A student rescue-robotics team needs a small tracked robot with an arm. One pilot drives it from outside the arena, over a network cable, through narrow timber lanes with ramps, loose rubble and dust. The robot looks and listens for victims, speaks to them, and picks up or turns small objects. When it grounds on rubble nobody may touch it, so it has to free itself.

The team builds two robots a year in a university workshop and repairs them between runs with hand tools. It wants the first robot driving this season and expects to change broken pieces often. Cost matters moderately: good drives are affordable, but tooling for so few robots isn't. The arena is indoors and dry. The team already has chargers for 11.1 V packs.

| Need | Target or limit |
|---|---|
| Robots per year | 2 |
| Lane to drive along | 300 mm wide |
| Length, stretched out, arm stowed | at most 460 mm |
| Height, arm stowed | at most 270 mm |
| Mass | at most 4 kg |
| Speed on level floor | at least 0.15 m/s |
| Ramp | 30° |
| Lifting its own body off the floor | at least 80 mm |
| Arm reach from the shoulder | at least 280 mm |
| Payload at full reach | 100 g |
| Gripper opening | at least 50 mm |
| Hard driving on one battery | at least 15 min |
| Network cable | 5.5 mm thick, RJ45 plug |
| Hauling the robot back by that cable | 60 N |
| Knock against a lane wall | 100 N sideways |
| Stopping the drives | button on the robot; within 1 s of a lost link |

---

**Getting off the rubble**

I size everything for the 4 kg limit, so the weight is 40 N. The need that shapes the robot is lifting its own body by 80 mm. Two plain tracks can't do that. A pair of swinging track arms at the front lifts one end only, and the belly can still hang on a block. I take four flippers, one at each end of each main track, swinging about the track axles.

The flipper's wheels stand 107.7 mm apart, and the track's outside at the tip is 25 mm from the tip axle. The main track's underside is 39 mm below its axle. Pointing straight down, the flippers raise the body by 107.7 + 25 − 39 = 94 mm. With the weight shared by four, each needs 10 N × 0.108 m = 1.1 N m when it starts nearly flat. If one flipper carries half the robot, it needs 2.2 N m. A bus servo with 3.8 N m stall torque covers both, but 1.1 N m is also its working level, so standing up is a short action. Each flipper swings 110° either way from straight out. At that limit the front and rear tips still clear each other by 28 mm.

A servo inside the flipper would be simplest, but it is 34 mm thick and the frame is 30 mm, and its lead would twist. I put the servos in the body and run a 6 mm steel shaft through each hollow track axle. The shaft's outer hub is a cross that floats in a pocket of the flipper, so the servo gives torque and takes no side load. At stall the shaft sees about 130 MPa of shear at its cross-drilled section and 360 MPa at the hole's edge; 42CrMo4, ordered quenched and tempered, yields at about 900.

**Tracks that can be mended**

A moulded rubber track needs a mould. I use bought stainless ladder chain with tapped tabs, and screw printed nylon links to it. A broken link comes off with two screws. The price is 108 links and 216 small screws per robot. Each main track has two chains and each flipper one, and the hollow axle drives the flipper's track from the main drum.

The flipper's shaft occupies the axle's centre, so the track servo sits beside it, inside the loop, and drives through two 30-tooth gears of module 1.5. The ratio is one to one. At 70 rpm the chain runs 24 × 7.26 mm × 70/60 = 0.20 m/s. A 30° ramp asks 20 N, or 10 N × 0.0278 m = 0.28 N m per track, against 0.8 working and 2.7 at stall. The stall puts 120 N on a tooth 10 mm wide, about 22 MPa at its root, and sintered PA12 breaks at about 48. But backlash thins the tooth and its root is sharp, so the drum's nylon gear isn't shown to last: it needs root fillets and a fatigue sum. The pinion is aluminium, so that eight screws clamp metal to metal: 8 × 450 N × 0.15 × 8 mm = 4.3 N m.

Chains wear, so the front axle, its servo and its bearing ride on a fork that slides 3 mm out. Each tip axle slides 2.5 mm out.

**Nylon, sheet and bar**

For two robots a year, sintered PA12 suits the housings, links, wheels and covers. It needs no tooling and allows pockets and lead channels. It can stray by 0.25 mm, so I press no bearing into it. Seats are bored 0.1 mm over size and the outer rings are bonded in; the inner rings sit on metal. Most flat pieces are laser-cut aluminium, and axles, hubs and pulleys are turned from bar.

The body is a nylon spine 44 mm wide between two aluminium plates, with a shut bay inside each track. A folded 1.5 mm panel holds the outer bearings. A sideways knock goes from the flipper through the hollow axle and drum to the flange of a bearing sleeve, past the servo. A pull goes into the folded panel.

**An arm that folds onto the deck**

The arm has a turntable, shoulder, elbow, wrist pitch and wrist roll. Its lengths are 109 mm to the elbow, 100 mm to the wrist and 113 mm to the fingertips, about 320 mm in all. Folded, it lies back over the deck on a rubber rest, and the robot is about 240 mm high.

With estimated masses of 0.23 kg for the upper arm, 0.13 for the forearm and 0.15 for the hand, the shoulder holds 9.81 × (0.23 × 0.05 + 0.13 × 0.16 + 0.15 × 0.23 + 0.1 × 0.32) = 1.0 N m. The servo works at 1.1 and stalls at 3.8. The elbow needs about 0.45 N m against 0.55 working, and the wrist 0.14 against 0.4. On a 30° side slope the turntable sees half the shoulder's moment, 0.5 N m, which is all of its working torque, so a long hold isn't shown until the arm is weighed. Rolling the hand takes only a few hundredths of a newton metre.

Servos at the elbow and wrist would save two belts. Set back 61.5 mm behind their joints, they take about 0.1 N m off the shoulder and leave room for narrow forks. I choose the belts. A current limit of 1.7 N m would let a stalled joint pull 1.7/0.0124 = 137 N on its belt, above the 120 N it bears for good. I set the limit to 1.4 N m, which pulls 113 N and is still three times what the elbow needs.

The turntable stands in a 40 × 52 × 7 mm bearing that takes the tipping moment; the servo beneath only turns it. Two 3 mm brackets hold the shoulder, each dowelled to the table.

One small servo opens both fingers through a two-armed crank and two rods. Its 50° of travel opens the pads to about 60 mm. Holding 100 g with 1 N on each pad takes about 0.06 N m at the crank, against 0.2. A camera carried by the wrist looks along the hand, a microphone sits on the upper arm, and a loudspeaker faces forward from the spine.

**Power, leads and tether**

An 11.1 V, 2.2 Ah pack slides into the spine from behind. At an estimated 6 A it lasts 22 minutes, or nearly 19 if I use 85% of it. The power board hangs below the pack with its plugs downward, behind a belly cover with two screws. It is to feed three switched rails: left servos, right servos and arm. The stop button and a watchdog are each to cut them, while the computer keeps its own 5 V. The main switch is to cut both.

Ten leads serve twelve servos, because wrist pitch, wrist roll and gripper share one. The leads of the arm's servos and camera make a loop over the deck for the turntable, then pass through the hollow idler on the shoulder's axis, so lifting the arm doesn't draw on them. Only the microphone's thin lead hangs free between deck and arm.

The network cable is clamped on the centre line at the rear, 11 mm above the deck. A 60 N haul tips the clamp about its rear edge, 14 mm behind the screws: 60 × 11/14 = 47 N, or 24 N per M2.5 screw, which bears over 1000 N. As long as the clamp grips, the RJ45 plug sees none of it.

**Putting it together**

Each flipper servo goes into its carrier with its shaft and is screwed to the spine. The drums and gears follow. Panel, axles, bearings and inner flipper halves are built on the bench, so no press force passes through balls, and that side slides into the drums by hand. It comes off the same way, once the flippers' tracks, outer halves and hubs are off. Then come the rest of the flippers, chains and links, deck, electronics and finally the arm. The turntable is also pressed into its bearing on the bench, away from its servo.

**Against the brief**

- Lane: met for driving along it, at 260 mm wide. The corners of the 230 × 260 mm body are 347 mm apart, so the robot can't spin inside a lane and has to back out.
- Length: met, 418 mm. Height: met, about 240 mm.
- Mass: a sum piece by piece comes to about 3.4 kg, under 4 kg; to be weighed.
- Speed: 0.20 m/s unloaded; to be tested with the drag of the chains.
- Ramp: the torque suffices, but the grip must reach tan 30° = 0.58, and bare nylon on timber gives about 0.3 to 0.4. Missed as drawn: the links need rubber soles, whose grip is to be tested.
- Body lift: 94 mm by geometry. The tips partly skid inward as the robot stands up, so the torque is to be tested.
- Reach: met, about 320 mm. Payload: by estimate it takes 1.0 of the shoulder's 1.1 N m working torque; to be tested with the real masses. Gripper: met, about 60 mm.
- Running time: 19 to 22 minutes by estimate; to be tested.
- Cable: the size and plug fit. The screws carry 60 N; the grip on the jacket is to be tested.
- Side knock: at a flipper's tip it makes 100 N × 0.108 m = 10.8 N m, for which hollow axle and flipper bearing are still to be worked out, then tested.
- Stopping: the button is there, but the power board is drawn bare: its cut-off and a watchdog delay under 1 s are to be designed, then tested.
- Repairs between runs: links unscrew with a hex key; pieces with bonded bearings need glue, and some a press, so spares must be built up beforehand.
- Volume: two a year needs no tooling. Driving this season: delivery times are still to be asked. Cost: not costed. Twelve servos will dominate it.

There are no brakes, so arm and flippers sink when the drives are cut, and can crush a hand under the raised body or arm. Coming down gently is a need that the design still misses. Before release the power board must load each dead rail so that the back-driven motors brake themselves, and tests must show that the robot then comes down gently. I still have to work out whether these servos feed their current back into a dead rail, the loads' resistance and heat, and the switches that connect them only then. The power board in the model doesn't have these braking loads yet. The shafts have no seals: the robot doesn't stand water, and a run in dust must show whether servos and gears need more cover.

design.py (build123d, millimetres) builds the pieces and their assembly, and ends with product, the parts list, where each made piece names the folder of its shop programs. Its other words: bodies: what moves as one, the first standing still; joins: how the copies of a body hold; joints: a tree, each at 0 in the pose drawn; stops: copies that meet at the end of a range; loops: pins that close a linkage; couples: gears, screws, belts and cables; cables: drawn only; order: each copy with the way it comes from, and how far; show: about six seconds of the product at work; yearly: how many are made in a year; spec: the ratings, loads, sizes and flows of such a product; drives: what moves each axis; tools: tool points with their payload. Part 1 of 4:

FILE: design.py
"""Tracked rescue robot with four flippers, a five-axis arm, a gripper and a camera.

+x is the robot's left, -y its front. Most pieces are drawn in side view: X rearward, Y up, Z outward.
"""
import math
from collections import defaultdict

from build123d import *


# ---------------------------------------------------------------- tracks
CHAIN_PITCH = 7.26  # ladder chain size 18
CHAIN_WIDTH, CHAIN_HEIGHT, CHAIN_WIRE = 8.8, 3.6, 1.2  # the height is over the eyes
CHAIN_LEGS, CHAIN_INSIDE = CHAIN_WIDTH - 2 * CHAIN_WIRE, CHAIN_WIDTH - 4 * CHAIN_WIRE  # between a link's legs; between the next link's eyes, which lie inside them
TAB_HOLE, TAB_REACH, TAB_LENGTH, TAB_UNDER, TAB_TOP = 7.4, 9.6, 4.4, 1.8, 3.8  # the chain's maker welds tapped tabs on each third link
CHAIN_SLACK = 0.3  # the wheels are set so much closer than a taut chain asks
MAIN_TAKE_UP, TIP_TAKE_UP = (-1, 3), (-0.5, 2.5)  # a front axle and a tip wheel slide so far: in to close a chain, out for 1.2 % of wear
LINK_PITCH = 3 * CHAIN_PITCH
LINK_LENGTH, LINK_TREAD, LINK_HEIGHT, LINK_SKIRT, LINK_FLOOR, LINK_RIB = 19.6, 13, 7.4, 2.6, 2, 0.8
WHEEL_TEETH, TIP_TEETH, TOOTH_HEIGHT = 24, 12, 2.4
TOOTH_WIDTH, TOOTH_TIP = CHAIN_INSIDE - 1, 1.6  # a tooth stays 0.5 clear of each eye, and tapers to lead the chain on
WEB_HOLE, WEB_CIRCLE = 11, 16.5  # six holes lighten a sprocket's web
WHEEL_R, TIP_R = (CHAIN_PITCH / 2 / math.sin(math.pi / n) for n in (WHEEL_TEETH, TIP_TEETH))
MAIN_LINKS, FLIPPER_LINKS = 22, 16
WHEELBASE = (3 * MAIN_LINKS - WHEEL_TEETH) / 2 * CHAIN_PITCH - CHAIN_SLACK
AXLE = WHEELBASE / 2
AXLE_HEIGHT = WHEEL_R + TAB_TOP + LINK_HEIGHT
FLIPPER_LENGTH = 108 - CHAIN_SLACK
MAIN_CHAINS, FLIPPER_CHAIN = (42, 72), 112.5  # from the robot's middle
MAIN_LINK_SPAN, MAIN_LINK_SEAM, FLIPPER_LINK_WIDTH = (25, 89.5), 48, 32
MAIN_PHASE = {"left": 2.7, "right": 12.4}  # where the first link stands
FLIPPER_RAISED = {("left", "front"): 54, ("right", "front"): 52, ("left", "rear"): 48, ("right", "rear"): 52}
FLIPPER_PHASE = {("left", "front"): 9, ("right", "front"): 9, ("left", "rear"): 9, ("right", "rear"): 2.5}
FLIPPER_SWING = 110

# ---------------------------------------------------------------- servos (X430 and X330 cases)
SERVO_NOSE, SERVO_TAIL, SERVO_HALF, SERVO_FACE = 11.25, 35.25, 14.25, 17
SERVO_HOLES, SERVO_TAP = [(x, z) for x in (4, 28) for z in (-6, 6)], 3.5  # M2.5, in both sides; screws go 3 deep at most
SERVO_FACE_HOLES = [(32, -11), (32, 11)]  # M2.5, the tail's pair of the 22 x 40 pattern in the horn's face
HORN_D, HORN_TOP, HORN_SUNK, HORN_CIRCLE, HORN_PILOT, HORN_PILOT_HEIGHT = 20.5, 19, 15.5, 8, 8, 1.5  # eight M2 holes; screws go 2 deep at most
MINI_NOSE, MINI_TAIL, MINI_HALF, MINI_FACE, MINI_HORN_D, MINI_HORN_TOP, MINI_CIRCLE = 9.5, 24.5, 10, 11.5, 16, 14.5, 6
MINI_HOLES = [(x, y) for x in (-7.5, 22.5) for y in (-8, 8)]  # in both faces; screws form their own thread there, drawn as M2
SEAT, LOOSE = 0.15, 0.3  # room on each side of a servo in its pocket; play of a pilot that stays as sintered
SNUG, PUSH, SLIP = 0.01, 0.02, 0.05  # a bearing on a metal journal, pressed (k5) or pushed on by hand (f7); play of a machined pilot
PLUG_WAY = (10.4, 4.6)  # passes a servo's plug, JST EHR-3, 9.5 x 3.8

# ---------------------------------------------------------------- screws and bearings
CLEAR = {2: 2.4, 2.2: 2.6, 2.5: 2.9, 2.9: 3.3, 3: 3.4}
PILOT = {2.2: 1.7, 2.9: 2.2}  # tapping screws in nylon
B684, B6700, B6702, B6706, B6801, B6808 = (4, 9, 4), (10, 15, 4), (15, 21, 4), (30, 37, 4), (12, 21, 5), (40, 52, 7)  # bore, outside, width
# Sintered nylon strays by 0.25, so no bearing is pressed in or on it. Each outer ring is bonded with toughened epoxy, on a mandrel that holds it true,
# and each inner ring sits on metal. A seat is bored clear to the thinnest glue line; where it came out larger, the epoxy fills it.
BOND = 0.1
HOUSING = {size: size[1] + BOND for size in (B684, B6700, B6702, B6706, B6801, B6808)}
STUB_FOOT, STUB_BORE, STUB_LIP_D, PILOT_DEPTH = 11, 6, 13.4, 1.7  # pinions and servo pulleys run in a 6700 bearing beyond their teeth
SNAP_GROOVE, SNAP_RING = (11.4, 1.1), (14, 1)  # diameter and width: snap ring SW 12, without lugs, so that it touches a 6801's inner ring only
PIVOT_D, PIVOT_LENGTH, ROD_PIN_D, ROD_PIN_LENGTH = 4, 6, 3, 2  # shoulder screws
SET_SCREW = 8  # length of the M3 screws that tighten chains and belts

# ---------------------------------------------------------------- chassis
PLATE, THIN_PLATE = 2, 1.5
SPINE_HALF, SPINE_END, SPINE_FRONT, SPINE_TOP, SPINE_PLATE_R = 22, 90.5, -83, 47.5, 31
CRADLE_WALL = 2.35
BAR_X, LOW_BAR_X, BAR_Y, BAR_HALF = (16, 79.5), 57, 19, 3  # cross bars that take the bays' screws
BAY_SCREWS = [(-BAR_X[0], BAR_Y), (BAR_X[0], BAR_Y), (BAR_X[1], BAR_Y), (LOW_BAR_X, -BAR_Y), (BAR_X[1], -BAR_Y)]
FORK_SCREWS = [(-BAR_X[1], -BAR_Y), (-BAR_X[1], BAR_Y)]  # shoulder screws on which the idler forks slide
BELLY, BELLY_END, BELLY_SCREWS = -20.4, 50, [(0, -45), (0, 45)]  # the cover under the board
FLIPPER_SERVO = SERVO_FACE + 0.5
BOARD_SIZE, BOARD_LEVEL, BOARD_THICK, BOARD_HOLE_D = (76, 40), 13, 1.6, 2.7  # it hangs with its parts down
BOARD_HOLES = [(x, y) for x in (-34, 34) for y in (-16, 16)]
SOCKETS = {  # on the board: middle, and the way of the row of pins
    "left front flipper": (30, -6.5, 90), "left rear flipper": (-30, -6.5, 90), "left track": (18, -16.5, 0),
    "right front flipper": (30, 6.5, 270), "right rear flipper": (-30, 6.5, 270), "right track": (18, 16.5, 180),
    "turntable": (-6.5, 0, 90), "shoulder": (-23, 0, 90), "elbow": (-12, 0, 90), "wrist pitch": (-17.5, 0, 90),
    "battery": (3, 15.5, 180), "computer": (-11, -16.5, 0), "loudspeaker": (-26, -16.5, 0), "switches": (5.5, -16.5, 0)}
BATTERY, BATTERY_FRONT, FOAM, FOAM_SQUEEZE = (105, 24, 34), -19, 2, 0.5
BATTERY_STOP, BATTERY_REAR = BATTERY_FRONT - FOAM + FOAM_SQUEEZE, BATTERY_FRONT + BATTERY[0]
LEDGE_IN, LEDGE_THICK, PULL_TAB, PULL_TAB_FREE = 9, 1.6, (49, 0.3, 12), 19  # the pack slides on two ledges, and is drawn out by a tab between them
XT30, XT30_AT, SIDE_WAY, SPEAKER_WAY = (10.2, 5.2, 20), (97, 15), 32, (35.5, 19)  # XT30 plug; where the leads pass
BAY_BACK, BAY_FLANGE, BAY_HALF, BAY_WALL, BAY_RIM = SPINE_HALF + THIN_PLATE, 2.5, 24.4, 1.6, 76.5
BAY_FRONT, BAY_GUIDE, BAY_SIDE_END = -30, -46, 18  # the bulkhead, the end of the walls that guide the fork, the end of the side at the gear case
LEAD_RECESS, TRACK_LEAD_X = [(-24, 34, 13, 6), (-12, 12, 21, 2)], -18  # from, to, top, corner: room for the leads beside the board
HOOD_WALL, HOOD_TAIL, HOOD_NOSE = 1.5, AXLE - SERVO_TAIL - LOOSE, AXLE + SERVO_NOSE + LOOSE  # round each flipper servo
HOOD_ROOF, HORN_BORE, DRUM_BEARING = FLIPPER_SERVO + SERVO_FACE, HORN_D + 0.2, MAIN_CHAINS[0] - B6706[2] / 2
SLEEVE_BORE, SLEEVE_FLANGE_D, SLEEVE_FLANGE = 28, 31.6, 1  # the drum's bearing slides on an aluminium sleeve, which is bonded on the hood's spigot
SPIGOT_D, SPIGOT_FOOT = SLEEVE_BORE - BOND, DRUM_BEARING - SLEEVE_FLANGE
FORK_BACK, FORK_JACKS = BAY_FRONT + MAIN_TAKE_UP[0], [(-16, 57), (16, 57)]  # set screws (Y, Z) that push a fork off the bulkhead
PILLARS, PILLAR_D, PILLAR_LENGTH = [(-36, -16), (-36, 16)], 8, 3.5  # locate the front bearing cup on the fork, and clamp both to the panel
TONGUE = (16, 22, 2.5, 2.5)  # from, to, half height, length: behind the front axle the cup is keyed through the panel
FRONT_POSTS, REAR_POSTS = ([(x, -20.6), (x, 20.6)] for x in (-26, 49.3))  # carry the side panel
POSTS, POST_D, BRIDGE_THICK = FRONT_POSTS + REAR_POSTS, 5, 1.8  # the rear posts locate the gear bridge
GUSSET, GUSSET_FROM = [(40.4, BAY_HALF), (48.8, 17.2), (50.3, 17.2), (56, BAY_HALF)], 66  # round each rear post, between pinion and sprocket
SLIDE_SCREWS, SLIDE_SPAN, SLIDE_HALF = [(-24, 57), (35, 57)], (36, BAY_RIM - 0.2), 48
PANEL_IN, PANEL_THICK, PANEL_R, PANEL_FLANGE, PANEL_BEND = 90.5, THIN_PLATE, 26, 9, 1.5
CUP_WALL, CUP_LIP, BEARING_LIP_D = 2, 1, 18.5
GEAR_MODULE, GEAR_TEETH, GEAR_SPAN, GEAR_BACKLASH, GEAR_HOLLOW, PINION_HOLLOW = 1.5, 30, (78.2, 88.2), 0.5, 34, 37
GEAR_ROOM, GEAR_WALL, GEAR_SEAL = 24.6, 1.2, 0.4  # the gear case's inner radius and wall; the gaps of its labyrinth with the drum
DRIVE_X, DRIVE_Z = AXLE - GEAR_MODULE * GEAR_TEETH, 58
BRIDGE_SCREWS, PINION_BEARING = [(DRIVE_X, -13), (DRIVE_X, 13), (AXLE + 13.5, 0)], PANEL_IN - 0.3 - B6700[2]
DRIVE_SCREWS = [SERVO_HOLES[1], SERVO_HOLES[2]]
TUBE_SPAN, TUBE_BORE, TUBE_COLLAR, TUBE_FLATS, TUBE_PLAY, FLAT_ENDS = (62, 116), 6.8, 14.6, 10.5, 0.1, (76.5, 107)
TUBE_D, TUBE_NOSE, TUBE_LEAD = B6801[0] - SLIP, 10, 1.5  # the axle is relieved up to its two seats, and a cone leads its flats into the drum
CHASSIS_BEARING = PANEL_IN - B6801[2]
BUSH_D, BUSH_PRESS, BUSH_LENGTH, BUSH_SEAT, BUSH_FLANGE_D, BUSH_FLANGE = 8, 0.06, 6, 7, 19, 1
SHAFT_D, SHAFT_PLAY, BUSH_BORE, CROSS_PIN = 6, 0.04, 6.2, 2
END_PLAY = 0.2  # beside each sintered wheel
END_FLOAT = 1.5  # flipper and hollow axle may move so far either way before they touch the shaft's hub, so the servo takes torque only
THRUST_GAP = 0.6  # a blow bends the outer cheek only so far: four toes then bear on the outer bush's flange
HUB_D, HUB_FLANGE, HUB_BOSS, HUB_LENGTH, HUB_PIN = 20.5, 3, 12, 7.5, 5.2
CROSS_D, CROSS_ARM, CROSS_FILLET, CROSS_REACH = 24, 7, 3, 13.1  # the flipper's hub is a cross in a milled pocket: 7 MPa on the nylon at stall
HUB_IN, HUB_OUT = FLIPPER_SERVO + HORN_TOP, TUBE_SPAN[1] + BUSH_FLANGE + END_FLOAT + HUB_LENGTH
SHAFT_SPAN = (HUB_IN + PILOT_DEPTH + 0.1, HUB_OUT - PILOT_DEPTH - 0.1)

# ---------------------------------------------------------------- flippers
FRAME_HALF, FRAME_ROOT, FRAME_TIP, FRAME_WALL, FRAME_CHEEK = 15, 26, 14.6, 1.5, 5
WINDOW = [(42, -15), (84, -11), (84, 11), (42, 15)]
FRAME_SCREWS = [(37, -16), (37, 16), (89, -11), (89, 11)]
ROOT_CAP, TIP_CAP, CAP_INSET = (-FRAME_ROOT, 38, 2.4), (89, FLIPPER_LENGTH + FRAME_TIP, 1), 2  # from, to and height of the raised fields on a flipper's face
WINDOW_BEVEL, WINDOW_SEAM = 1, (0.8, 0.5)  # the seams run round the window where cheeks and core meet: width, depth
TIP_AXLE, TIP_HUB, TIP_COLLAR, TIP_JOURNAL = 24, 4.5, 5.4, B684[0] + SNUG / 2  # the journals are 4 k5
TIP_SLOT, TIP_SLOT_FLOOR = B684[0] + SLIP, TIP_AXLE / 2 + 0.1
DRAW_Z, DRAW_SEAT = 9.5, 10.5  # two screws draw each tip axle outward; the key goes in between the treads
FLIPPER_BEARING = FLIPPER_CHAIN - FRAME_HALF + THIN_PLATE
RETAINER_R, RETAINER_CORNER, RETAINER_CIRCLE = 24, 7.5, 13.5  # a three-cornered plate behind that bearing

# ---------------------------------------------------------------- deck
DECK = AXLE_HEIGHT + SPINE_TOP
DECK_HALF, DECK_WING, DECK_CORNER, BLOCK_THICK = 32.5, 44.5, 18, 7
TURN_Y = -36
DECK_FRONT_SCREWS = [(-13, -78), (13, -78)]
TOP_SCREWS, BLOCK_SCREWS, TOP_HOLE = [(-27.5, -58), (27.5, -58)], [(-28, -30), (28, -30)], (18, -68.5)
GAP, SLOT_Y, SLOT_R, SLOT_HALF = SPINE_HALF - 2.4, -1.2, 3.3, 2.2  # the leads rise beside the battery; their plugs pass the slots
WIRE_SLOTS = [(-GAP, SLOT_Y), (GAP, SLOT_Y)]
DECK_REAR_SCREWS = [(x, y) for x in (-GAP, GAP) for y in BAR_X]
RING_D, RING_HEIGHT, RING_CIRCLE = 64, 6.5, 29
BLOCK_TOP = DECK + PLATE + BLOCK_THICK
TURN_SERVO = BLOCK_TOP - PLATE - HORN_TOP
TABLE_D, TABLE_FLAT, TABLE_UNDER, TABLE_TOP, TABLE_WELL, TABLE_FLOOR, TABLE_SHOULDER = 58, 22, 9, 14.5, 30, 4, 42.8
BRACKET_THICK, BRACKET_R, BRACKET_HOLE, BRACKET_FOOT, BRACKET_SCREW, BRACKET_SCREW_Z = 3, 12, 10.5, 19, 12, 11.7
DOWEL_D, DOWEL_LENGTH, BRACKET_DOWEL, TABLE_NOSE = 2, 6, 16, 10  # dowels take the shoulder's torque; the nose centres the table on the horn
REST_SIZE, REST_BEHIND = (16, 8, 4), 22  # the folded arm lies on a rubber pad on the turntable
STANDOFF_D, STANDOFF_LENGTH = 4.2, 5  # M2.5, pressed into the deck from below
COMPUTER, COMPUTER_FRONT, COMPUTER_LIFT = (56, 65), 3, STANDOFF_LENGTH - PLATE
COMPUTER_HOLES = [(x, COMPUTER_FRONT + 3.5 + y) for x in (-24.5, 24.5) for y in (0, 58)]  # 58 x 49, M2.5
JACK_X, JACK_Z, NETWORK_Y, SOUND_Y, USB_Y = -COMPUTER[0] / 2 - 2, 8.2, 17.5, 34.5, 51
HEADER_X, HEADER_Y, HEADER_TOP, HEADER_USED = COMPUTER[0] / 2 - 3.5, COMPUTER_FRONT + 7, 10, 20.3  # 40 pins at 2.54 mm, of which 16 are used
CLIP_AT, CLIP_HIGH, CLIP_LEADS = (-33, 28.3), 17.5, {29: 2.1, 33.5: 1.7}  # grips the camera's and the microphone's lead beside their sockets
TETHER_D, PLUG_BOOT = 5.5, 21
CLAMP_AT, CLAMP_SCREW, CLAMP_BITE, CLAMP_GRIP, CLAMP_MOUTH = (0, 76), 7, 0.9, 4, 10  # the tether leaves straight aft on the centre line
TETHER_HIGH, SADDLE_HIGH, GUARD_HIGH = 11, 7.5, 9  # it runs above the guard of the switches
SPEAKER_Y, SPEAKER_D, SPEAKER_THICK, GRILLE_D, GRILLE_FRONT = 38.5, 28, 5, 36, -95
GRILLE_SCREWS = [(-18, 26), (18, 26)]
REAR_END, REAR_LOW, REAR_SCREWS, REAR_BOSS, SWITCH_X, ROCKER_Z, STOP_Z, COVER_WALL, COVER_TOP = 109, 3, [(-15, 6), (15, 6)], 96, 100, -9, 12, 1.6, 2.4
BUFFER_LOW = 35.5  # the leads pass under the hatch's buffer

# ---------------------------------------------------------------- arm
SHOULDER_Z = 131
ARM_HALF, ARM_TOP, ARM_NOSE, ARM_ROOM, FORK_HALF, LUG_HALF, LUG_R = 20.5, 17, 17, SERVO_FACE + 0.2, 15.5, 15, 13
ELBOW, ELBOW_SERVO_Y = (108, 16), -2
BELT_PITCH, BELT_TEETH, BELT_WIDTH, BELT_THICK, PULLEY_TEETH = 3, 67, 6, 1.3, 26  # 201-3GT
BELT_CENTRES = (BELT_TEETH - PULLEY_TEETH) * BELT_PITCH / 2
PULLEY_R = PULLEY_TEETH * BELT_PITCH / math.tau - 0.38
BELT_SLOPE = math.degrees(math.asin((ELBOW[1] - ELBOW_SERVO_Y) / BELT_CENTRES))
ELBOW_SERVO = (ELBOW[0] - BELT_CENTRES * math.cos(math.radians(BELT_SLOPE)), ELBOW_SERVO_Y)
PULLEY_IN, PULLEY_OUT, PULLEY_END, PULLEY_FLANGE = 21, 27.5, 28.2, 13
GROOVE_ROOT, GROOVE_MOUTH = (PULLEY_R - 0.4, 0.85), (PULLEY_R + 0.6, 1.05)  # centre and radius of the two arcs of a pulley's groove
PULLEY_POCKETS = [(19, -23), (11, -19)]  # diameter and floor: the joint pulley is hollow
DOG_WIDTH, DOG_BORE, DOG_DEPTH, DOG_PLAY = 4, 9.4, 3.5, 0.06  # four dogs with flanks of 2.7 x 3.5: 6 MPa on the nylon at the torque limit
BELT_SETTING, JACK_SCREW_Y = 0.5, -10  # each belt's servo slides so far either way, pushed by a set screw
WRIST_JACK, WRIST_JACK_TILT = (7.5, -9), 15  # the wrist's set screw (Y, Z) slopes, so that a key passes under the hand
CASE_R, CASE_WALL, CASE_OUT, CASE_NOSE, LID_THICK, LID_SCREWS = 15.8, 1.6, 28.8, 21, 6.3, [(18, 0), (43.5, 0)]
LID_WALL, LID_BEVEL, LID_HEADS = 1.3, 3, -3.5
CASE_BROW, LID_WAIST = (14, 8.5), (7, 5)  # the nose's upper corner; where the cover's waist begins, and its depth
GUARD_THICK, GUARD_PEG, LEAD_SHAFT = 0.8, 5, (-17.4, 3)  # the leads rise in a shaft of their own, and run on a guard over the belt
CHANNEL_WIDTH, CHANNEL_HIGH, CHANNEL_BEND, CHANNEL_GRIP = 2.5, 2.6, 10, 1.9
WRIST_CHANNEL, CAMERA_CHANNEL = [(-14, 8.6), (-9, 11.4), (5, 11.4), (20, 6.4), (47.5, 6.4), (55, 2)], [(-14, -3), (-4.2, -11.4), (36, -11.4), (44, -16)]
CHANNEL_RIBS = [(x, y) for y, places in ((11.4, (-2,)), (6.4, (30, 40)), (-11.4, (6, 18, 30))) for x in places]  # pairs of ribs grip each lead
LID_RIM = CASE_OUT + GUARD_THICK
PULLEY_BEARING = LID_RIM + 0.3  # in the belt's cover, which slides with the servo
SCOOP, SCOOP_HALF, SCOOP_HIGH = (49, 67), 6.5, 4.5  # the wrist's lead leaves the cover under it
ARM_FLOOR_END, ARM_NOTCH, SERVO_GAP = 91, 60, (SERVO_TAIL + ELBOW_SERVO[0] - SERVO_NOSE) / 2  # the elbow's lead crosses the arm between the two servos
NOSE_FACET = (4, 11)  # how far the upper arm's nose is cut back at its sides, and from where
FOREARM_RAISED, WRIST, FOREARM_R, FOREARM_FORK = 20, (99, 17), 16.5, 74
WRIST_SERVO = (WRIST[0] - BELT_CENTRES, WRIST[1])
DOME_AT, DOME_D, DOME_HEIGHT = (31, 19), 19, 5
FACETS = [([(41, 35), (62, 35), (62, 28), (51, 20), (43, 25)], [(43, 35), (57, 35), (57, 30), (50, 25), (44, 28)]),  # rim and floor of the scoops ahead of the dome
          ([(40, 0), (60, 0), (60, 6), (55, 16), (47, 12)], [(42, 0), (56, 0), (56, 6), (53, 11), (47, 8)])]
BLEND = [(20, 8), (29.5, -9), (40, 0), (42, 13.5)], [(26.8, 0), (29.7, -9), (40, 0), (31.4, 8.8)]  # foot and top of the slope from the upper arm to its belt case
NOSE_HOLE, FOREARM_HOLE, LID_BOSS, LID_HOLES = (8, 7.5), (43.5, 7.5), (-12, 9.5), [(31, 7), (-17, 3)]
HAND_RAISED, HAND_ROLLED = 17, 58
WRIST_BACK, WRIST_FRONT, WRIST_LOW, WRIST_TOP, WRIST_STEP, CAP_DEPTH = -12, 14, -12, 27, 13, 7
CAMERA_ARM = LUG_HALF - THIN_PLATE
CAMERA_ARM_SCREWS, CAMERA_SPACER = [(-5, 21), (8, 21)], (-47, 35)
CAMERA_PLATE_X, CAMERA_Y, CAMERA_HOLES, CAMERA_TAB = -56, 45, 21, 10
GRIP_BACK, GRIP_WALL, GRIP_SERVO, GRIP_LEVEL = 19.5, 3, 52, 0.5
FINGER_PIVOT, FINGER_TIP, FINGER_THICK, FINGER_PINS = (34, 31.5), 113, 5.6, [(47, 24), (63, 16)]
FINGER_RIB, RIB_SHIFT, RIB_FROM = 1.5, (-1.2, -2), 48  # a rib on both faces follows each finger's back
PAD_LENGTH, PAD_HIGH, PAD_SEAT, PAD_THICK, PAD_TILT = 14, 14, 2.1, 1, 6  # rubber on the flared fingertips, parallel when 20 mm open
CRANK_ARMS, CRANK_SET, CRANK_THICK = (7, 13), 30, 2.5
PIVOT_LEVEL, FINGER_BORE = -PIVOT_LENGTH / 2, PIVOT_D + 0.05
MIC_D, MIC_BODY, MIC_OFF, MIC_BALL_AT, MIC_RING = 26, 8, 13.5, 21, (-8, -3)

ADD, CUT = Mode.ADD, Mode.SUBTRACT
MIDDLE = ((0, 0),)
ALONG_Y = Plane(origin=(0, 0, 0), x_dir=(0, 0, 1), z_dir=(0, 1, 0))  # its points are (Z, X)


# ================================================================ features
def polar(r, degrees, about=(0, 0)):
    return about[0] + r * math.cos(math.radians(degrees)), about[1] + r * math.sin(math.radians(degrees))


def ring_of(r, count, start=0, about=(0, 0)):
    return [polar(r, start + 360 * k / count, about) for k in range(count)]


HORN_HOLES, ALL_HORN_HOLES, MINI_HORN_HOLES = ring_of(HORN_CIRCLE, 4, 45), ring_of(HORN_CIRCLE, 8), ring_of(MINI_CIRCLE, 4, 90)
RING_SCREWS, RETAINER_SCREWS = ring_of(RING_CIRCLE, 4, 45, (0, TURN_Y)), ring_of(RETAINER_CIRCLE, 3)


def pad(sketch, z0, z1, mode=ADD, on=Plane.XY):
    """Extrudes a sketch between two heights over a plane."""
    extrude(on.offset(z0).location * sketch, z1 - z0, dir=on.z_dir, mode=mode)


def discs(d, at=MIDDLE):
    with BuildSketch() as s:
        with Locations(*at):
            Circle(d / 2)
    return s.sketch


def boss(d, z0, z1, at=MIDDLE, on=Plane.XY):
    pad(discs(d, at), z0, z1, ADD, on)


def bore(d, z0, z1, at=MIDDLE, on=Plane.XY):
    pad(discs(d, at), z0, z1, CUT, on)


def outline(points, radius=0):
    """A polygon with rounded corners; a third number is that corner's own radius."""
    with BuildSketch() as s:
        Polygon(*[p[:2] for p in points], align=None)
        for p in points:
            if r := (p[2] if len(p) > 2 else radius):
                fillet(s.vertices().sort_by_distance((*p[:2], 0))[0], r)
    face = s.sketch.face()
    return Sketch([face if face.normal_at().Z > 0 else -face])


def mirrored(points):
    """The left half of an outline, and its mirror image."""
    return [*points, *[(-p[0], *p[1:]) for p in reversed(points)]]


def oblong(x0, x1, y0, y1, radius=0):
    (x0, x1), (y0, y1) = sorted((x0, x1)), sorted((y0, y1))
    return outline([(x0, y0), (x1, y0), (x1, y1), (x0, y1)], radius)


def block(x0, x1, y0, y1, z0, z1, mode=ADD, radius=0):
    pad(oblong(x0, x1, y0, y1, radius), z0, z1, mode)


def hull(a, ra, b, rb):
    """The outline round two circles."""
    way, span = math.degrees(math.atan2(b[1] - a[1], b[0] - a[0])), math.dist(a, b)
    side = math.degrees(math.acos((ra - rb) / span))
    with BuildSketch() as s:
        with BuildLine():
            ThreePointArc(polar(ra, way + side, a), polar(ra, way + 180, a), polar(ra, way - side, a))
            Line(polar(ra, way - side, a), polar(rb, way - side, b))
            ThreePointArc(polar(rb, way - side, b), polar(rb, way, b), polar(rb, way + side, b))
            Line(polar(rb, way + side, b), polar(ra, way + side, a))
        make_face()
    return s.sketch


def slot(d, at, x0, x1):
    """A hole that is drawn out along X, by so much to either side."""
    return hull((at[0] + x0, at[1]), d / 2, (at[0] + x1, at[1]), d / 2)


def cross(arm, reach, inside, corner=0):
    """Four arms, with those radii between them and at their ends."""
    half = arm / 2
    quarter = [(reach, -half, corner), (reach, half, corner), (half, half, inside)]
    return outline([(c * x - s * y, s * x + c * y, r) for c, s in ((1, 0), (0, 1), (-1, 0), (0, -1)) for x, y, r in quarter])


def plug_way():
    return oblong(-PLUG_WAY[0] / 2, PLUG_WAY[0] / 2, -PLUG_WAY[1] / 2, PLUG_WAY[1] / 2, 1)


def contour(*steps):
    """A closed outline: a point is a straight line to it, two points are an arc through the first to the second."""
    with BuildSketch() as s:
        with BuildLine():
            here = steps[0]
            for step in (*steps[1:], steps[0]):
                if isinstance(step[0], tuple):
                    ThreePointArc(here, *step)
                    here = step[1]
                elif math.dist(here, step) > 1e-6:
                    Line(here, step)
                    here = step
        make_face()
    face = s.sketch.face()
    return Sketch([face if face.normal_at().Z > 0 else -face])


def turned(points, at=(0, 0), mode=ADD):
    """Revolves a profile of (radius, z) about an upright axis."""
    revolve(Pos(*at) * Plane.XZ.location * outline(points), Axis((*at, 0), (0, 0, 1)), mode=mode)


def seat(d, mouth, floor, at=(0, 0), lead=0.4):
    """A bore with a lead-in chamfer at its mouth."""
    way = math.copysign(lead, floor - mouth)
    turned([(0, mouth), (d / 2 + lead, mouth), (d / 2, mouth + way), (d / 2, floor), (0, floor)], at, CUT)


def stub(foot, shoulder, end):
    """A journal for a 6700 bearing."""
    r, lead = (B6700[0] - PUSH) / 2, math.copysign(0.4, end - foot)
    turned([(0, foot), (STUB_FOOT / 2, foot), (STUB_FOOT / 2, shoulder), (r, shoulder), (r, end - lead), (r - 0.4, end), (0, end)])


def countersink(size, places, way, slide=0):
    """Holes for countersunk screws (ISO 10642) whose heads face that way; slide draws them out along X, either way."""
    head, hole = 1.12 * size, CLEAR[size] / 2
    side = [(head, 0.5), (head, 0), (hole, hole - head), (hole, -5)]
    for place in places:
        at = Plane(place, x_dir=(1, 0, 0), z_dir=way).location
        for x in sorted({-slide, slide}):
            revolve(at * Pos(x, 0) * Plane.XZ.location * outline([(0, 0.5), *side, (0, -5)]), Axis((at * Pos(x, 0)).position, way), mode=CUT)
        if slide:
            pad(outline(mirrored(side)), -slide, slide, CUT, Plane(at * Plane.YZ.location))


def gear_outline():
    """Involute teeth, 20 degrees, with a tooth on +X."""
    pitch = GEAR_MODULE * GEAR_TEETH / 2
    base, tip, root = pitch * math.cos(math.radians(20)), pitch + GEAR_MODULE, pitch - 1.25 * GEAR_MODULE
    involute = lambda r: math.tan(a := math.acos(base / r)) - a
    half = lambda r: math.degrees((math.pi * GEAR_MODULE - GEAR_BACKLASH) / 4 / pitch + involute(pitch) - involute(r))
    steps = []
    for k in range(GEAR_TEETH):
        at = lambda r, side: polar(r, 360 * k / GEAR_TEETH + side * half(max(r, base)))
        steps += [at(root, -1), at(base, -1), (at(pitch, -1), at(tip, -1)), at(tip, 1), (at(pitch, 1), at(base, 1)), at(root, 1)]
    return contour(*steps)


def sprocket_outline(teeth, radius):
    """Teeth for the ladder chain's cross wires, with a gap on +X."""
    steps, gap = [], CHAIN_WIRE / 2 + 0.25
    for k in range(teeth):
        at = lambda r, side: polar(r, 360 * k / teeth + math.degrees(side / radius))
        steps += [at(radius + TOOTH_HEIGHT, -2.6), at(radius, -gap), (at(radius - gap, 0), at(radius, gap)), at(radius + TOOTH_HEIGHT, 2.6)]
    return contour(*steps)


def teeth(count, radius, middle=0, inside=0):
    """A ring of sprocket teeth, tapered from the pitch circle to their tips."""
    ring, tip = sprocket_outline(count, radius), radius + TOOTH_HEIGHT
    pad(ring - discs(inside) if inside else ring, middle - TOOTH_WIDTH / 2, middle + TOOTH_WIDTH / 2)
    for side in (-1, 1):
        face, land = middle + side * TOOTH_WIDTH / 2, middle + side * TOOTH_TIP / 2
        turned([(radius + 0.1, face), (tip + 0.1, face), (tip + 0.1, land)], mode=CUT)


def four_flats(d, across):
    with BuildSketch() as s:
        Circle(d / 2)
        Rectangle(across, across, mode=Mode.INTERSECT)
    return s.sketch


# ================================================================ tracks
def loop_sizes(flipper):
    """Span, the second wheel's radius and teeth, where the chain leaves the wheels, and the chain on one run and on the second wheel."""
    span, r, teeth, links = (FLIPPER_LENGTH, TIP_R, TIP_TEETH, FLIPPER_LINKS) if flipper else (WHEELBASE, WHEEL_R, WHEEL_TEETH, MAIN_LINKS)
    top = math.degrees(math.acos((WHEEL_R - r) / span))
    wrap, first_wrap = top / 180 * teeth * CHAIN_PITCH, (1 - top / 180) * WHEEL_TEETH * CHAIN_PITCH
    return span, r, teeth, top, (links * LINK_PITCH - wrap - first_wrap) / 2, wrap


def on_loop(s, flipper):
    """The point of the pitch line s along a chain, from the top of its first wheel toward the second."""
    span, r, teeth, top, run, wrap = loop_sizes(flipper)
    straight = span * math.sin(math.radians(top)) / run  # the slack is spread over straight runs that really sag a little
    s %= LINK_PITCH * (FLIPPER_LINKS if flipper else MAIN_LINKS)
    if s < run:
        return polar(s * straight, top - 90, polar(WHEEL_R, top))
    if s < run + wrap:
        return polar(r, top - (s - run) / CHAIN_PITCH * 360 / teeth, (span, 0))
    if s < 2 * run + wrap:
        return polar((s - run - wrap) * straight, -top - 90, polar(r, -top, (span, 0)))
    return polar(WHEEL_R, -top - (s - 2 * run - wrap) / CHAIN_PITCH * 360 / WHEEL_TEETH)


def chain_wires(phase, flipper):
    return [on_loop(phase + (k - 0.5) * CHAIN_PITCH, flipper) for k in range(3 * (FLIPPER_LINKS if flipper else MAIN_LINKS))]


def chain_tabs(phase, flipper):
    """A plane on top of each pair of tabs: Z away from the wheels, Y along the chain's Z."""
    wires = [Vector(p) for p in chain_wires(phase, flipper)]
    ways = [((a + b) / 2, (b - a).normalized()) for a, b in zip(wires[::3], wires[1::3])]
    return [Plane(middle, x_dir=-way, z_dir=(-way.Y, way.X, 0)).offset(TAB_TOP) for middle, way in ways]


def wire_angle(phase, flipper, centre, radius):
    """The direction of a cross wire that lies on the wheel about that centre."""
    x, y = min(chain_wires(phase, flipper), key=lambda p: abs(math.dist(p, centre) - radius))
    return math.degrees(math.atan2(y - centre[1], x - centre[0]))


def make_chain(phase, flipper):
    """Each link is a wire bent to a U, whose eyes close round the next link inside its legs; the links are drawn as one."""
    wires = chain_wires(phase, flipper)
    line = outline(wires)
    legs = offset(line, CHAIN_WIRE / 2, kind=Kind.INTERSECTION) - offset(line, -CHAIN_WIRE / 2, kind=Kind.INTERSECTION)
    with BuildPart() as tab:
        block(-TAB_LENGTH / 2, TAB_LENGTH / 2, CHAIN_LEGS / 2, TAB_REACH, TAB_UNDER - TAB_TOP, 0)
        block(-TAB_LENGTH / 2, TAB_LENGTH / 2, CHAIN_LEGS / 2, CHAIN_WIDTH / 2, -TAB_TOP, 0)
        bore(2, -TAB_TOP, 0, [(0, TAB_HOLE)])
    with BuildPart() as p:
        boss(CHAIN_WIRE, -CHAIN_INSIDE / 2, CHAIN_INSIDE / 2, wires)
        for side in (-1, 1):
            boss(CHAIN_HEIGHT, side * CHAIN_INSIDE / 2, side * CHAIN_LEGS / 2, wires)
            pad(legs, side * CHAIN_LEGS / 2, side * CHAIN_WIDTH / 2)
        add([plane.location * Rot(0, 0, turn) * tab.part for plane in chain_tabs(phase, flipper) for turn in (0, 180)])
    return p.part


def tread(y0, y1, bevel0, bevel1):
    """A length of tread with sloping flanks and ends."""
    half, top = LINK_LENGTH / 2, LINK_TREAD / 2
    pad(outline([(-half, 0), (half, 0), (half, LINK_SKIRT, 2), (top, LINK_HEIGHT, 2), (-top, LINK_HEIGHT, 2), (-half, LINK_SKIRT, 2)]), -y1, -y0, on=Plane.XZ)
    for end, bevel in ((y0, bevel0), (y1, -bevel1)):
        if bevel:
            pad(outline([(end, LINK_SKIRT), (end + bevel, LINK_HEIGHT), (end, LINK_HEIGHT)]), -half, half, CUT, Plane.YZ)


def link_holes(places):
    boss(6.6, 0, LINK_HEIGHT - 1, places)
    bore(CLEAR[2], 0, LINK_FLOOR, places)
    bore(4.2, LINK_FLOOR, LINK_HEIGHT, places)


def corner_slits(y, way):
    for side in (-1, 1):
        pad(Pos(side * 7.2, y) * Rot(0, 0, 90 - way * (90 + side * 40)) * oblong(-0.4, 0.4, -4, 6), LINK_SKIRT + 1, LINK_HEIGHT, CUT)


def link_pockets(*spans):
    """Pockets from below; a rib stays under each screw."""
    for y0, y1 in spans:
        pad(outline([(-8.2, 0), (8.2, 0), (8.2, 2.2), (5.6, 5.9), (-5.6, 5.9), (-8.2, 2.2)]), -y1, -y0, CUT, Plane.XZ)


MAIN_LINK_MIDDLE = sum(MAIN_CHAINS) / 2
MAIN_LINK_HOLE = MAIN_CHAINS[1] + TAB_HOLE - MAIN_LINK_MIDDLE


def make_main_link():
    inner, outer, seam = (v - MAIN_LINK_MIDDLE for v in (*MAIN_LINK_SPAN, MAIN_LINK_SEAM))
    with BuildPart() as p:
        tread(inner, outer, 1, 3.5)
        pad(outline([(seam - 0.4, LINK_HEIGHT - 4), (seam + 0.4, LINK_HEIGHT - 4), (seam + 1.2, LINK_HEIGHT), (seam - 1.2, LINK_HEIGHT)]),
            -LINK_LENGTH, LINK_LENGTH, CUT, Plane.YZ)
        corner_slits(outer - 3, 1)
        link_pockets((inner + 2.2, -MAIN_LINK_HOLE - LINK_RIB), (-MAIN_LINK_HOLE + LINK_RIB, seam - 2.2), (seam + 2.2, MAIN_LINK_HOLE - LINK_RIB))
        link_holes([(0, -MAIN_LINK_HOLE), (0, MAIN_LINK_HOLE)])
    return p.part


def make_flipper_link():
    half = FLIPPER_LINK_WIDTH / 2
    with BuildPart() as p:
        tread(-half, half, 3, 1)
        for seam in (4.6 - half, half - 3.6):  # seams of the end caps
            block(-LINK_LENGTH, LINK_LENGTH, seam - 0.4, seam + 0.4, LINK_HEIGHT - 1.5, LINK_HEIGHT, CUT)
        corner_slits(2 - half, -1)
        corner_slits(half - 2, 1)
        link_pockets((-TAB_HOLE + LINK_RIB, TAB_HOLE - LINK_RIB))
        for side in (-1, 1):
            block(-8.2, 8.2, side * (TAB_HOLE + 3.4), side * (half - 1.6), 0, 2.2, CUT)
        link_holes([(0, -TAB_HOLE), (0, TAB_HOLE)])
    return p.part


# ================================================================ chassis
def make_spine():
    """The frame between the tracks: cradles into which the flipper servos slide, a bay for the board that opens below, a shelf for the battery."""
    room, wall, rail = SERVO_HALF + SEAT, SERVO_HALF + SEAT + CRADLE_WALL, BATTERY[2] / 2 + 0.3
    tail, shelf = AXLE - SERVO_TAIL, BAR_Y + BAR_HALF
    with BuildPart() as p:
        block(-BAR_X[0], BAR_X[0], BAR_Y - 1, shelf, -10, 10)
        for end, slide in ((-1, MAIN_TAKE_UP[1]), (1, 0)):
            block(end * tail, end * (tail + 2), BELLY, -room, -SPINE_HALF, SPINE_HALF)
            block(end * tail, end * (SPINE_END + slide), -wall, wall, -SPINE_HALF, SPINE_HALF)
            for side in (-1, 1):
                block(end * BAR_X[0], end * BAR_X[1], wall - 1, shelf, side * rail, side * SPINE_HALF)
            block(end * tail, end * (HOOD_NOSE + slide), -room, room, -SPINE_HALF, SPINE_HALF, CUT)
        for x, y in BAY_SCREWS + FORK_SCREWS:
            block(x - BAR_HALF, x + BAR_HALF, y - BAR_HALF, y + BAR_HALF, -SPINE_HALF, SPINE_HALF)
        for side in (-1, 1):  # the ledges slope down at the mouth, and lead the pack in
            pad(outline([(BAR_X[0], shelf), (BAR_X[0], shelf - LEDGE_THICK), (BAR_X[1], shelf - LEDGE_THICK), (BAR_X[1], wall - 1), (SPINE_END - 1, wall - 1),
                         (SPINE_END - 1, shelf - 3), (BAR_X[1] + BAR_HALF, shelf)]), side * LEDGE_IN, side * rail)
            boss(8, side * (SPINE_HALF - 6), side * SPINE_HALF, FORK_SCREWS)
        block(BAR_X[1] - BAR_HALF, BAR_X[1] + BAR_HALF, shelf - 2 * PULL_TAB[1], shelf, -LEDGE_IN, LEDGE_IN, CUT)
        for x, z in BOARD_HOLES:
            block(x - 3, x + 3, BOARD_LEVEL, BAR_Y - 0.8, z - math.copysign(2.8, z), math.copysign(SPINE_HALF, z))
        bore(PILOT[2.2], BOARD_LEVEL, BAR_Y, [(z, x) for x, z in BOARD_HOLES], ALONG_Y)
        boss(8, BELLY, -room, BELLY_SCREWS, ALONG_Y)
        bore(4, BELLY, -room, BELLY_SCREWS, ALONG_Y)
        # battery stop, deck posts and front wall
        block(BATTERY_STOP - 2, BATTERY_STOP, BAR_Y, shelf + 22, -15, 15)
        block(BATTERY_STOP - 2, -BAR_X[0], BAR_Y - BAR_HALF, shelf, -15, 15)
        block(SPINE_FRONT, SPINE_FRONT + 2, wall - 1, SPINE_TOP, -SPINE_HALF, SPINE_HALF)
        for side in (-1, 1):
            block(SPINE_FRONT, SPINE_FRONT + 7.8, shelf - 1, SPINE_TOP, side * 9.5, side * SPINE_HALF)
            for x in BAR_X:
                block(x - BAR_HALF, x + BAR_HALF, shelf, SPINE_TOP, side * rail, side * SPINE_HALF)
                block(x - BAR_HALF, x + BAR_HALF, SIDE_WAY - 3, SIDE_WAY + 3, side * (SPINE_HALF - 2.7), side * SPINE_HALF, CUT)
        bore(PILOT[2.2], SPINE_TOP - 9, SPINE_TOP, DECK_REAR_SCREWS, ALONG_Y)
        bore(PILOT[2.2], SPINE_TOP - 10, SPINE_TOP, DECK_FRONT_SCREWS, ALONG_Y)
        bore(PILOT[2.2], SPINE_FRONT, SPINE_FRONT + 7.8, [(y, z) for z, y in GRILLE_SCREWS], Plane.YZ)
        bore(PILOT[2.9], -SPINE_HALF, SPINE_HALF, BAY_SCREWS)
        for side in (-1, 1):
            bore(4, side * (SPINE_HALF - 5), side * SPINE_HALF, FORK_SCREWS)
        # inserts for the rear cover, a holder for the battery's plug, a way for the loudspeaker's lead
        boss(8, SPINE_END - 1, REAR_BOSS, [(y, z) for z, y in REAR_SCREWS], Plane.YZ)
        bore(4, REAR_BOSS - 6, REAR_BOSS, [(y, z) for z, y in REAR_SCREWS], Plane.YZ)
        block(SPINE_END - 1, XT30_AT[0] + XT30[0] / 2 + 1.7, XT30_AT[1] - XT30[1] / 2 - 1.7, XT30_AT[1] + XT30[1] / 2 + 1.7, -7, 0)
        pad(Pos(*XT30_AT) * offset(oblong(-XT30[0] / 2, XT30[0] / 2, -XT30[1] / 2, XT30[1] / 2, 1), LOOSE / 2, mode=Mode.PRIVATE), -7, 0, CUT)
        bore(3, SPINE_FRONT, SPINE_FRONT + 7.8, [SPEAKER_WAY], Plane.YZ)
    return p.part


def make_belly_cover():
    """Two screws open it, for the fuse, the plugs and the board; ribs take a knock from a stone."""
    half, reach = SPINE_HALF - LOOSE, AXLE - SERVO_TAIL - LOOSE
    with BuildPart() as p:
        pad(oblong(-half, half, -BELLY_END, BELLY_END, 2), BELLY - PLATE, BELLY, on=ALONG_Y)
        for z in (-half, -1, half - 2):
            pad(outline([(-reach, BELLY), (reach, BELLY), (reach, BELLY + 3), (18, BELLY + 6.5), (-18, BELLY + 6.5), (-reach, BELLY + 3)]), z, z + 2)
        bore(CLEAR[3], BELLY - PLATE, BELLY, BELLY_SCREWS, ALONG_Y)
    return p.part


def make_spine_plate():
    with BuildPart() as p:
        pad(hull((-AXLE, 0), SPINE_PLATE_R, (AXLE, 0), SPINE_PLATE_R), 0, THIN_PLATE)
        block(SPINE_FRONT, SPINE_END, 0, SPINE_TOP, 0, THIN_PLATE, radius=1)
        for end, (back, forth) in ((-1, MAIN_TAKE_UP), (1, (0, 0))):  # windows for the flipper servos
            block(end * (HOOD_TAIL - 0.2 + back), end * (HOOD_NOSE + 0.2 + forth), -SERVO_HALF - 0.5, SERVO_HALF + 0.5, 0, THIN_PLATE, CUT, 1)
        for x0, x1, half, corner in LEAD_RECESS:  # the bay's flange shuts these
            block(x0, x1, -LEAD_RECESS[0][2], half, 0, THIN_PLATE, CUT, corner)
        bore(CLEAR[2.9], 0, THIN_PLATE, BAY_SCREWS)
        bore(PIVOT_D + 0.2, 0, THIN_PLATE, FORK_SCREWS)
    return p.part


def hood_screws(end):
    return [(end * (AXLE - x), y) for x, y in SERVO_FACE_HOLES]


def servo_hood(end):
    """Carries a flipper servo, centred by its horn in the spigot of the drum's bearing; the servo comes away with it, and brings its plug out."""
    axle, room, r, top = (end * AXLE, 0), SERVO_HALF + SEAT, SPIGOT_D / 2, DRUM_BEARING + B6706[2]
    block(end * (HOOD_TAIL - HOOD_WALL), end * (HOOD_NOSE + HOOD_WALL), -room - HOOD_WALL, room + HOOD_WALL, BAY_BACK, HOOD_ROOF + CRADLE_WALL)
    turned([(0, HOOD_ROOF), (SLEEVE_FLANGE_D / 2, HOOD_ROOF), (SLEEVE_FLANGE_D / 2, SPIGOT_FOOT), (r, SPIGOT_FOOT), (r, top - 0.4), (r - 0.4, top), (0, top)], axle)
    block(end * HOOD_TAIL, end * HOOD_NOSE, -room, room, BAY_BACK, HOOD_ROOF, CUT)
    seat(HORN_BORE, HOOD_ROOF, HUB_IN, axle)
    bore(23, HUB_IN, top, [axle])
    bore(CLEAR[2.5], HOOD_ROOF, HOOD_ROOF + CRADLE_WALL, hood_screws(end))


def make_bearing_sleeve():
    """A true journal for the drum's inner bearing; its flange is the stop of drum, axle and flipper against a blow from outside."""
    r, flange, top = (B6706[0] - PUSH) / 2, SLEEVE_FLANGE_D / 2, B6706[2]
    with BuildPart() as p:
        turned([(0, -SLEEVE_FLANGE), (flange, -SLEEVE_FLANGE), (flange, 0), (r, 0), (r, top - 0.3), (r - 0.3, top), (0, top)])
        bore(SLEEVE_BORE, -SLEEVE_FLANGE, top)
    return p.part


def gussets():
    return [outline([(x, way * y) for x, y in GUSSET]) for way in (-1, 1)]

def make_track_bay():
    """The shut box inside a track. It carries the rear axle and the track's servo, and guides the idler fork."""
    face, inside, room, top = BAY_BACK + BAY_FLANGE, BAY_HALF - BAY_WALL, SERVO_HALF + SEAT, PANEL_IN - BRIDGE_THICK
    with BuildPart() as p:
        boss(2 * BAY_HALF, BAY_BACK, face, [(AXLE, 0)])
        block(BAY_FRONT, AXLE, -BAY_HALF, BAY_HALF, BAY_BACK, face)
        for x0, x1, half, corner in LEAD_RECESS:
            block(x0, x1, -half, half, BAY_BACK, face - 1, CUT, corner)
        pad(Pos(TRACK_LEAD_X, 0) * plug_way(), BAY_BACK, face, CUT)
        block(BAY_FRONT, BAY_FRONT + BAY_WALL, -BAY_HALF, BAY_HALF, face, PANEL_IN - PILLAR_LENGTH - 0.5)
        block(HOOD_TAIL - HOOD_WALL, HOOD_TAIL, -BAY_HALF, BAY_HALF, face, BAY_RIM)
        block(HOOD_TAIL - HOOD_WALL, HOOD_TAIL, -room, room, DRIVE_Z - SERVO_FACE - LOOSE, BAY_RIM, CUT)  # the track servo's nose fills this
        for way in (-1, 1):
            block(BAY_GUIDE, REAR_POSTS[0][0], way * inside, way * BAY_HALF, BAY_BACK, BAY_RIM)
            block(BAY_FRONT, BAY_SIDE_END, way * inside, way * BAY_HALF, BAY_RIM, PANEL_IN)
        for y, z in FORK_JACKS:  # struts behind the set screws
            block(BAY_FRONT, SLIDE_SCREWS[0][0], y - math.copysign(3, y), math.copysign(BAY_HALF, y), z - 3, z + 3)
        boss(7, PANEL_IN - 11, PANEL_IN, FRONT_POSTS)
        boss(6, face, GUSSET_FROM, REAR_POSTS)
        for gusset in gussets():
            pad(gusset, GUSSET_FROM, top)
        for at in REAR_POSTS:
            turned([(0, GUSSET_FROM), (POST_D / 2, GUSSET_FROM), (POST_D / 2, PANEL_IN - 0.3), (POST_D / 2 - 0.3, PANEL_IN), (0, PANEL_IN)], at)
        bore(PILOT[2.9], PANEL_IN - 9.5, PANEL_IN, POSTS)
        bore(2.9, top, PANEL_IN, REAR_POSTS)
        servo_hood(1)
        bore(CLEAR[2.9], BAY_BACK, face, sorted({(x, way * y) for x, y in BAY_SCREWS for way in (-1, 1)}))  # both bays are one piece, so the holes serve either way up
        for way in (-1, 1):
            screws = [(DRIVE_Z + z, DRIVE_X - x) for x, z in DRIVE_SCREWS]
            boss(8, way * room, way * BAY_HALF, screws, ALONG_Y)
            boss(6, way * (BAY_HALF - 7.5), way * BAY_HALF, [(z, x) for x, z in SLIDE_SCREWS], ALONG_Y)
            bore(CLEAR[2.5], way * room, way * BAY_HALF, screws, ALONG_Y)
            bore(5.2, way * (room + CRADLE_WALL), way * BAY_HALF, screws, ALONG_Y)
            bore(PILOT[2.2], way * (BAY_HALF - 6), way * BAY_HALF, [(z, x) for x, z in SLIDE_SCREWS], ALONG_Y)
    return p.part


def make_lead_seal():
    """Slit foam round the track servo's lead, over the hole that its plug passes."""
    with BuildPart() as p:
        block(-8, 8, -5, 5, 0, FOAM, radius=2)
        bore(2.2, 0, FOAM)
        block(0, 8, -0.2, 0.2, 0, FOAM, CUT)
    return p.part


def make_idler_fork():
    """The front axle's carrier: servo, spigot and bearing cup slide as one, to tighten the track."""
    half, web, top, r = BAY_HALF - BAY_WALL - 0.2, -HOOD_TAIL, PANEL_IN - PILLAR_LENGTH, PILLAR_D / 2
    with BuildPart() as p:
        boss(2 * half, BAY_BACK, BAY_BACK + PLATE, [(-AXLE, 0)])
        block(-AXLE, FORK_BACK, -half, half, BAY_BACK, BAY_BACK + PLATE)
        block(web, FORK_BACK, -half, half, BAY_BACK, top)
        block(web + BAY_WALL, FORK_BACK, BAY_WALL - half, half - BAY_WALL, BAY_BACK + PLATE, top - PLATE, CUT)
        for y, z in FORK_JACKS:
            pad(outline([(y - math.copysign(4, y), z - 4), (math.copysign(half, y), z - 4), (math.copysign(half, y), z + 4), (y - math.copysign(4, y), z + 4)]),
                web, FORK_BACK, on=Plane.YZ)
        bore(CLEAR[3], web, FORK_BACK, FORK_JACKS, Plane.YZ)
        bore(4, FORK_BACK - 4, FORK_BACK, FORK_JACKS, Plane.YZ)
        for at in PILLARS:
            turned([(0, top - 4), (r, top - 4), (r, PANEL_IN - 0.4), (r - 0.4, PANEL_IN), (0, PANEL_IN)], at)
        bore(4, PANEL_IN - 5.5, PANEL_IN, PILLARS)
        for at in FORK_SCREWS:
            pad(slot(8, at, *MAIN_TAKE_UP), BAY_BACK, SPINE_HALF + PIVOT_LENGTH - 0.1)
            pad(slot(PIVOT_D + LOOSE, at, *MAIN_TAKE_UP), BAY_BACK, SPINE_HALF + PIVOT_LENGTH, CUT)
        servo_hood(-1)
    return p.part


def make_slide_plate():
    """The chains run on it."""
    with BuildPart() as p:
        block(-SLIDE_HALF, SLIDE_HALF, *SLIDE_SPAN, 0, THIN_PLATE, radius=2)
        block(SLIDE_SCREWS[0][0] + 5, SLIDE_SCREWS[1][0] - 5, MAIN_CHAINS[0] + 6, MAIN_CHAINS[1] - 6, 0, THIN_PLATE, CUT, 3)
        bore(CLEAR[2.2], 0, THIN_PLATE, SLIDE_SCREWS)
    return p.part


def panel_face():
    back, forth = (-v for v in MAIN_TAKE_UP)
    face = hull((-AXLE, 0), PANEL_R, (AXLE, 0), PANEL_R) - discs(BEARING_LIP_D, [(AXLE, 0)]) - discs(CLEAR[2.9], POSTS) - discs(CLEAR[2.2], BRIDGE_SCREWS)
    for d, at in ((BEARING_LIP_D, (-AXLE, 0)), *[(CLEAR[3], at) for at in PILLARS]):  # the front axle slides in these
        face -= slot(d, at, back, forth)
    return face - oblong(TONGUE[0] - AXLE + forth, TONGUE[1] - AXLE + back, -TONGUE[2] - 0.1, TONGUE[2] + 0.1, 0.5)


def make_side_panel():
    """Both edges are folded in under the links: as a channel it holds the axles' bearings against a pull on a flipper."""
    inside, outside, edge = PANEL_BEND, PANEL_BEND + PANEL_THICK, PANEL_THICK - PANEL_FLANGE
    with BuildPart() as p:
        pad(panel_face(), 0, PANEL_THICK)
        for way in (-1, 1):
            at = lambda r, angle: polar(r, 90 - way * angle, (way * PANEL_R, -inside))
            pad(contour(at(inside, 0), (at(inside, 45), at(inside, 90)), at(outside, 90), (at(outside, 45), at(outside, 0))), -AXLE, AXLE, on=Plane.YZ)
            pad(outline([(-inside, -AXLE), (-inside, AXLE), (edge, AXLE, 3), (edge, -AXLE, 3)]), way * (PANEL_R + inside), way * (PANEL_R + outside), on=ALONG_Y)
    return p.part


def axle_seat(at):
    """The side panel shuts the bearing in."""
    seat(HOUSING[B6801], 0, -B6801[2], at)
    bore(BEARING_LIP_D, -B6801[2] - CUP_LIP, 0, [at])


CUP_EYES = [(x + AXLE, y) for x, y in PILLARS]


def make_bearing_cup():
    """Holds the front axle's outer bearing; its eyes sit on the fork's pillars, in line with the spigot."""
    (x, y), r = CUP_EYES[1], B6801[1] / 2 + CUP_WALL
    with BuildPart() as p:
        pad(outline([(0, -r), (x, -y - 4), (x, 4 - y), (TONGUE[1] + 2, -5), (TONGUE[1] + 2, 5), (x, y - 4), (x, y + 4), (0, r)]), -BRIDGE_THICK, 0)
        boss(2 * r, -B6801[2] - CUP_LIP, 0)
        boss(PILLAR_D + 3, -PILLAR_LENGTH, 0, CUP_EYES)
        block(TONGUE[0], TONGUE[1], -TONGUE[2], TONGUE[2], 0, TONGUE[3], radius=1)
        axle_seat((0, 0))
        bore(PILLAR_D + SLIP, -PILLAR_LENGTH, 0, CUP_EYES)
    return p.part


def make_gear_bridge():
    """Holds the outer bearings of drive drum and pinion, bonded on a jig at the gears' centres; its eyes sit on the bay's rear posts."""
    axle, pinion, depth = (AXLE, 0), (DRIVE_X, 0), B6801[2] + CUP_LIP
    with BuildPart() as p:
        for eye in REAR_POSTS:
            for centre in (axle, pinion):
                pad(hull(eye, POST_D / 2 + 1.2, centre, 8), -BRIDGE_THICK, 0)
        pad(hull(pinion, 6, axle, 6), -BRIDGE_THICK, 0)
        boss(B6801[1] + 2 * CUP_WALL, -depth, 0, [axle])
        boss(B6700[1] + 2 * CUP_WALL, -depth, 0, [pinion])
        pad(hull(BRIDGE_SCREWS[0], 2.5, BRIDGE_SCREWS[1], 2.5), -depth - 1, 0)
        boss(5, -depth - 1, 0, BRIDGE_SCREWS[2:])
        axle_seat(axle)
        seat(HOUSING[B6700], 0, PINION_BEARING - PANEL_IN, pinion)
        bore(STUB_LIP_D, -depth - 1, 0, [pinion])
        bore(POST_D + SLIP, -BRIDGE_THICK, 0, REAR_POSTS)
        bore(PILOT[2.2], -depth - 1, 0, BRIDGE_SCREWS)
    return p.part


def make_gear_case():
    """A tray round both gears: the side panel is its lid, and the drive drum shuts its floor."""
    axle, pinion, floor = (AXLE, 0), (DRIVE_X, 0), BAY_RIM + GEAR_WALL
    with BuildPart() as p:
        pad(hull(pinion, GEAR_ROOM + GEAR_WALL, axle, GEAR_ROOM + GEAR_WALL), BAY_RIM, PANEL_IN)
        pad(hull(pinion, GEAR_ROOM, axle, GEAR_ROOM), floor, PANEL_IN, CUT)
        bore(2 * GEAR_ROOM, BAY_RIM, floor, [axle])
        bore(HORN_D + 1, BAY_RIM, floor, [pinion])
        for gusset in gussets():
            pad(offset(gusset, GEAR_ROOM - BAY_HALF, kind=Kind.INTERSECTION, mode=Mode.PRIVATE), BAY_RIM, floor, CUT)
    return p.part


def sprocket(middle, hub_r, lightened=False):
    """24 teeth on a web. Only the chain's cross wires bear on it; its sides run free, so grit falls through."""
    under = 2 * (WHEEL_R - 3.2)
    teeth(WHEEL_TEETH, WHEEL_R, middle, under)
    pad(discs(under + 1) - discs(2 * hub_r), middle - 1, middle + 1)
    if lightened:
        bore(WEB_HOLE, middle - 1, middle + 1, ring_of(WEB_CIRCLE, 6))


DRUM_END, DRUM_LIP = CHASSIS_BEARING - SNAP_RING[1] - 1.5 * END_PLAY, TUBE_SPAN[0] - 2 * END_PLAY  # the lip keeps the inner bush in
KEYED_BORE, KEYED_FLATS = TUBE_D + TUBE_PLAY, TUBE_FLATS + TUBE_PLAY
DRUM_FLATS = FLAT_ENDS[0] - 2 * END_PLAY


def keyed_bore(round_span, flat_span):
    bore(KEYED_BORE, *round_span)
    pad(four_flats(KEYED_BORE, KEYED_FLATS), *flat_span, CUT)
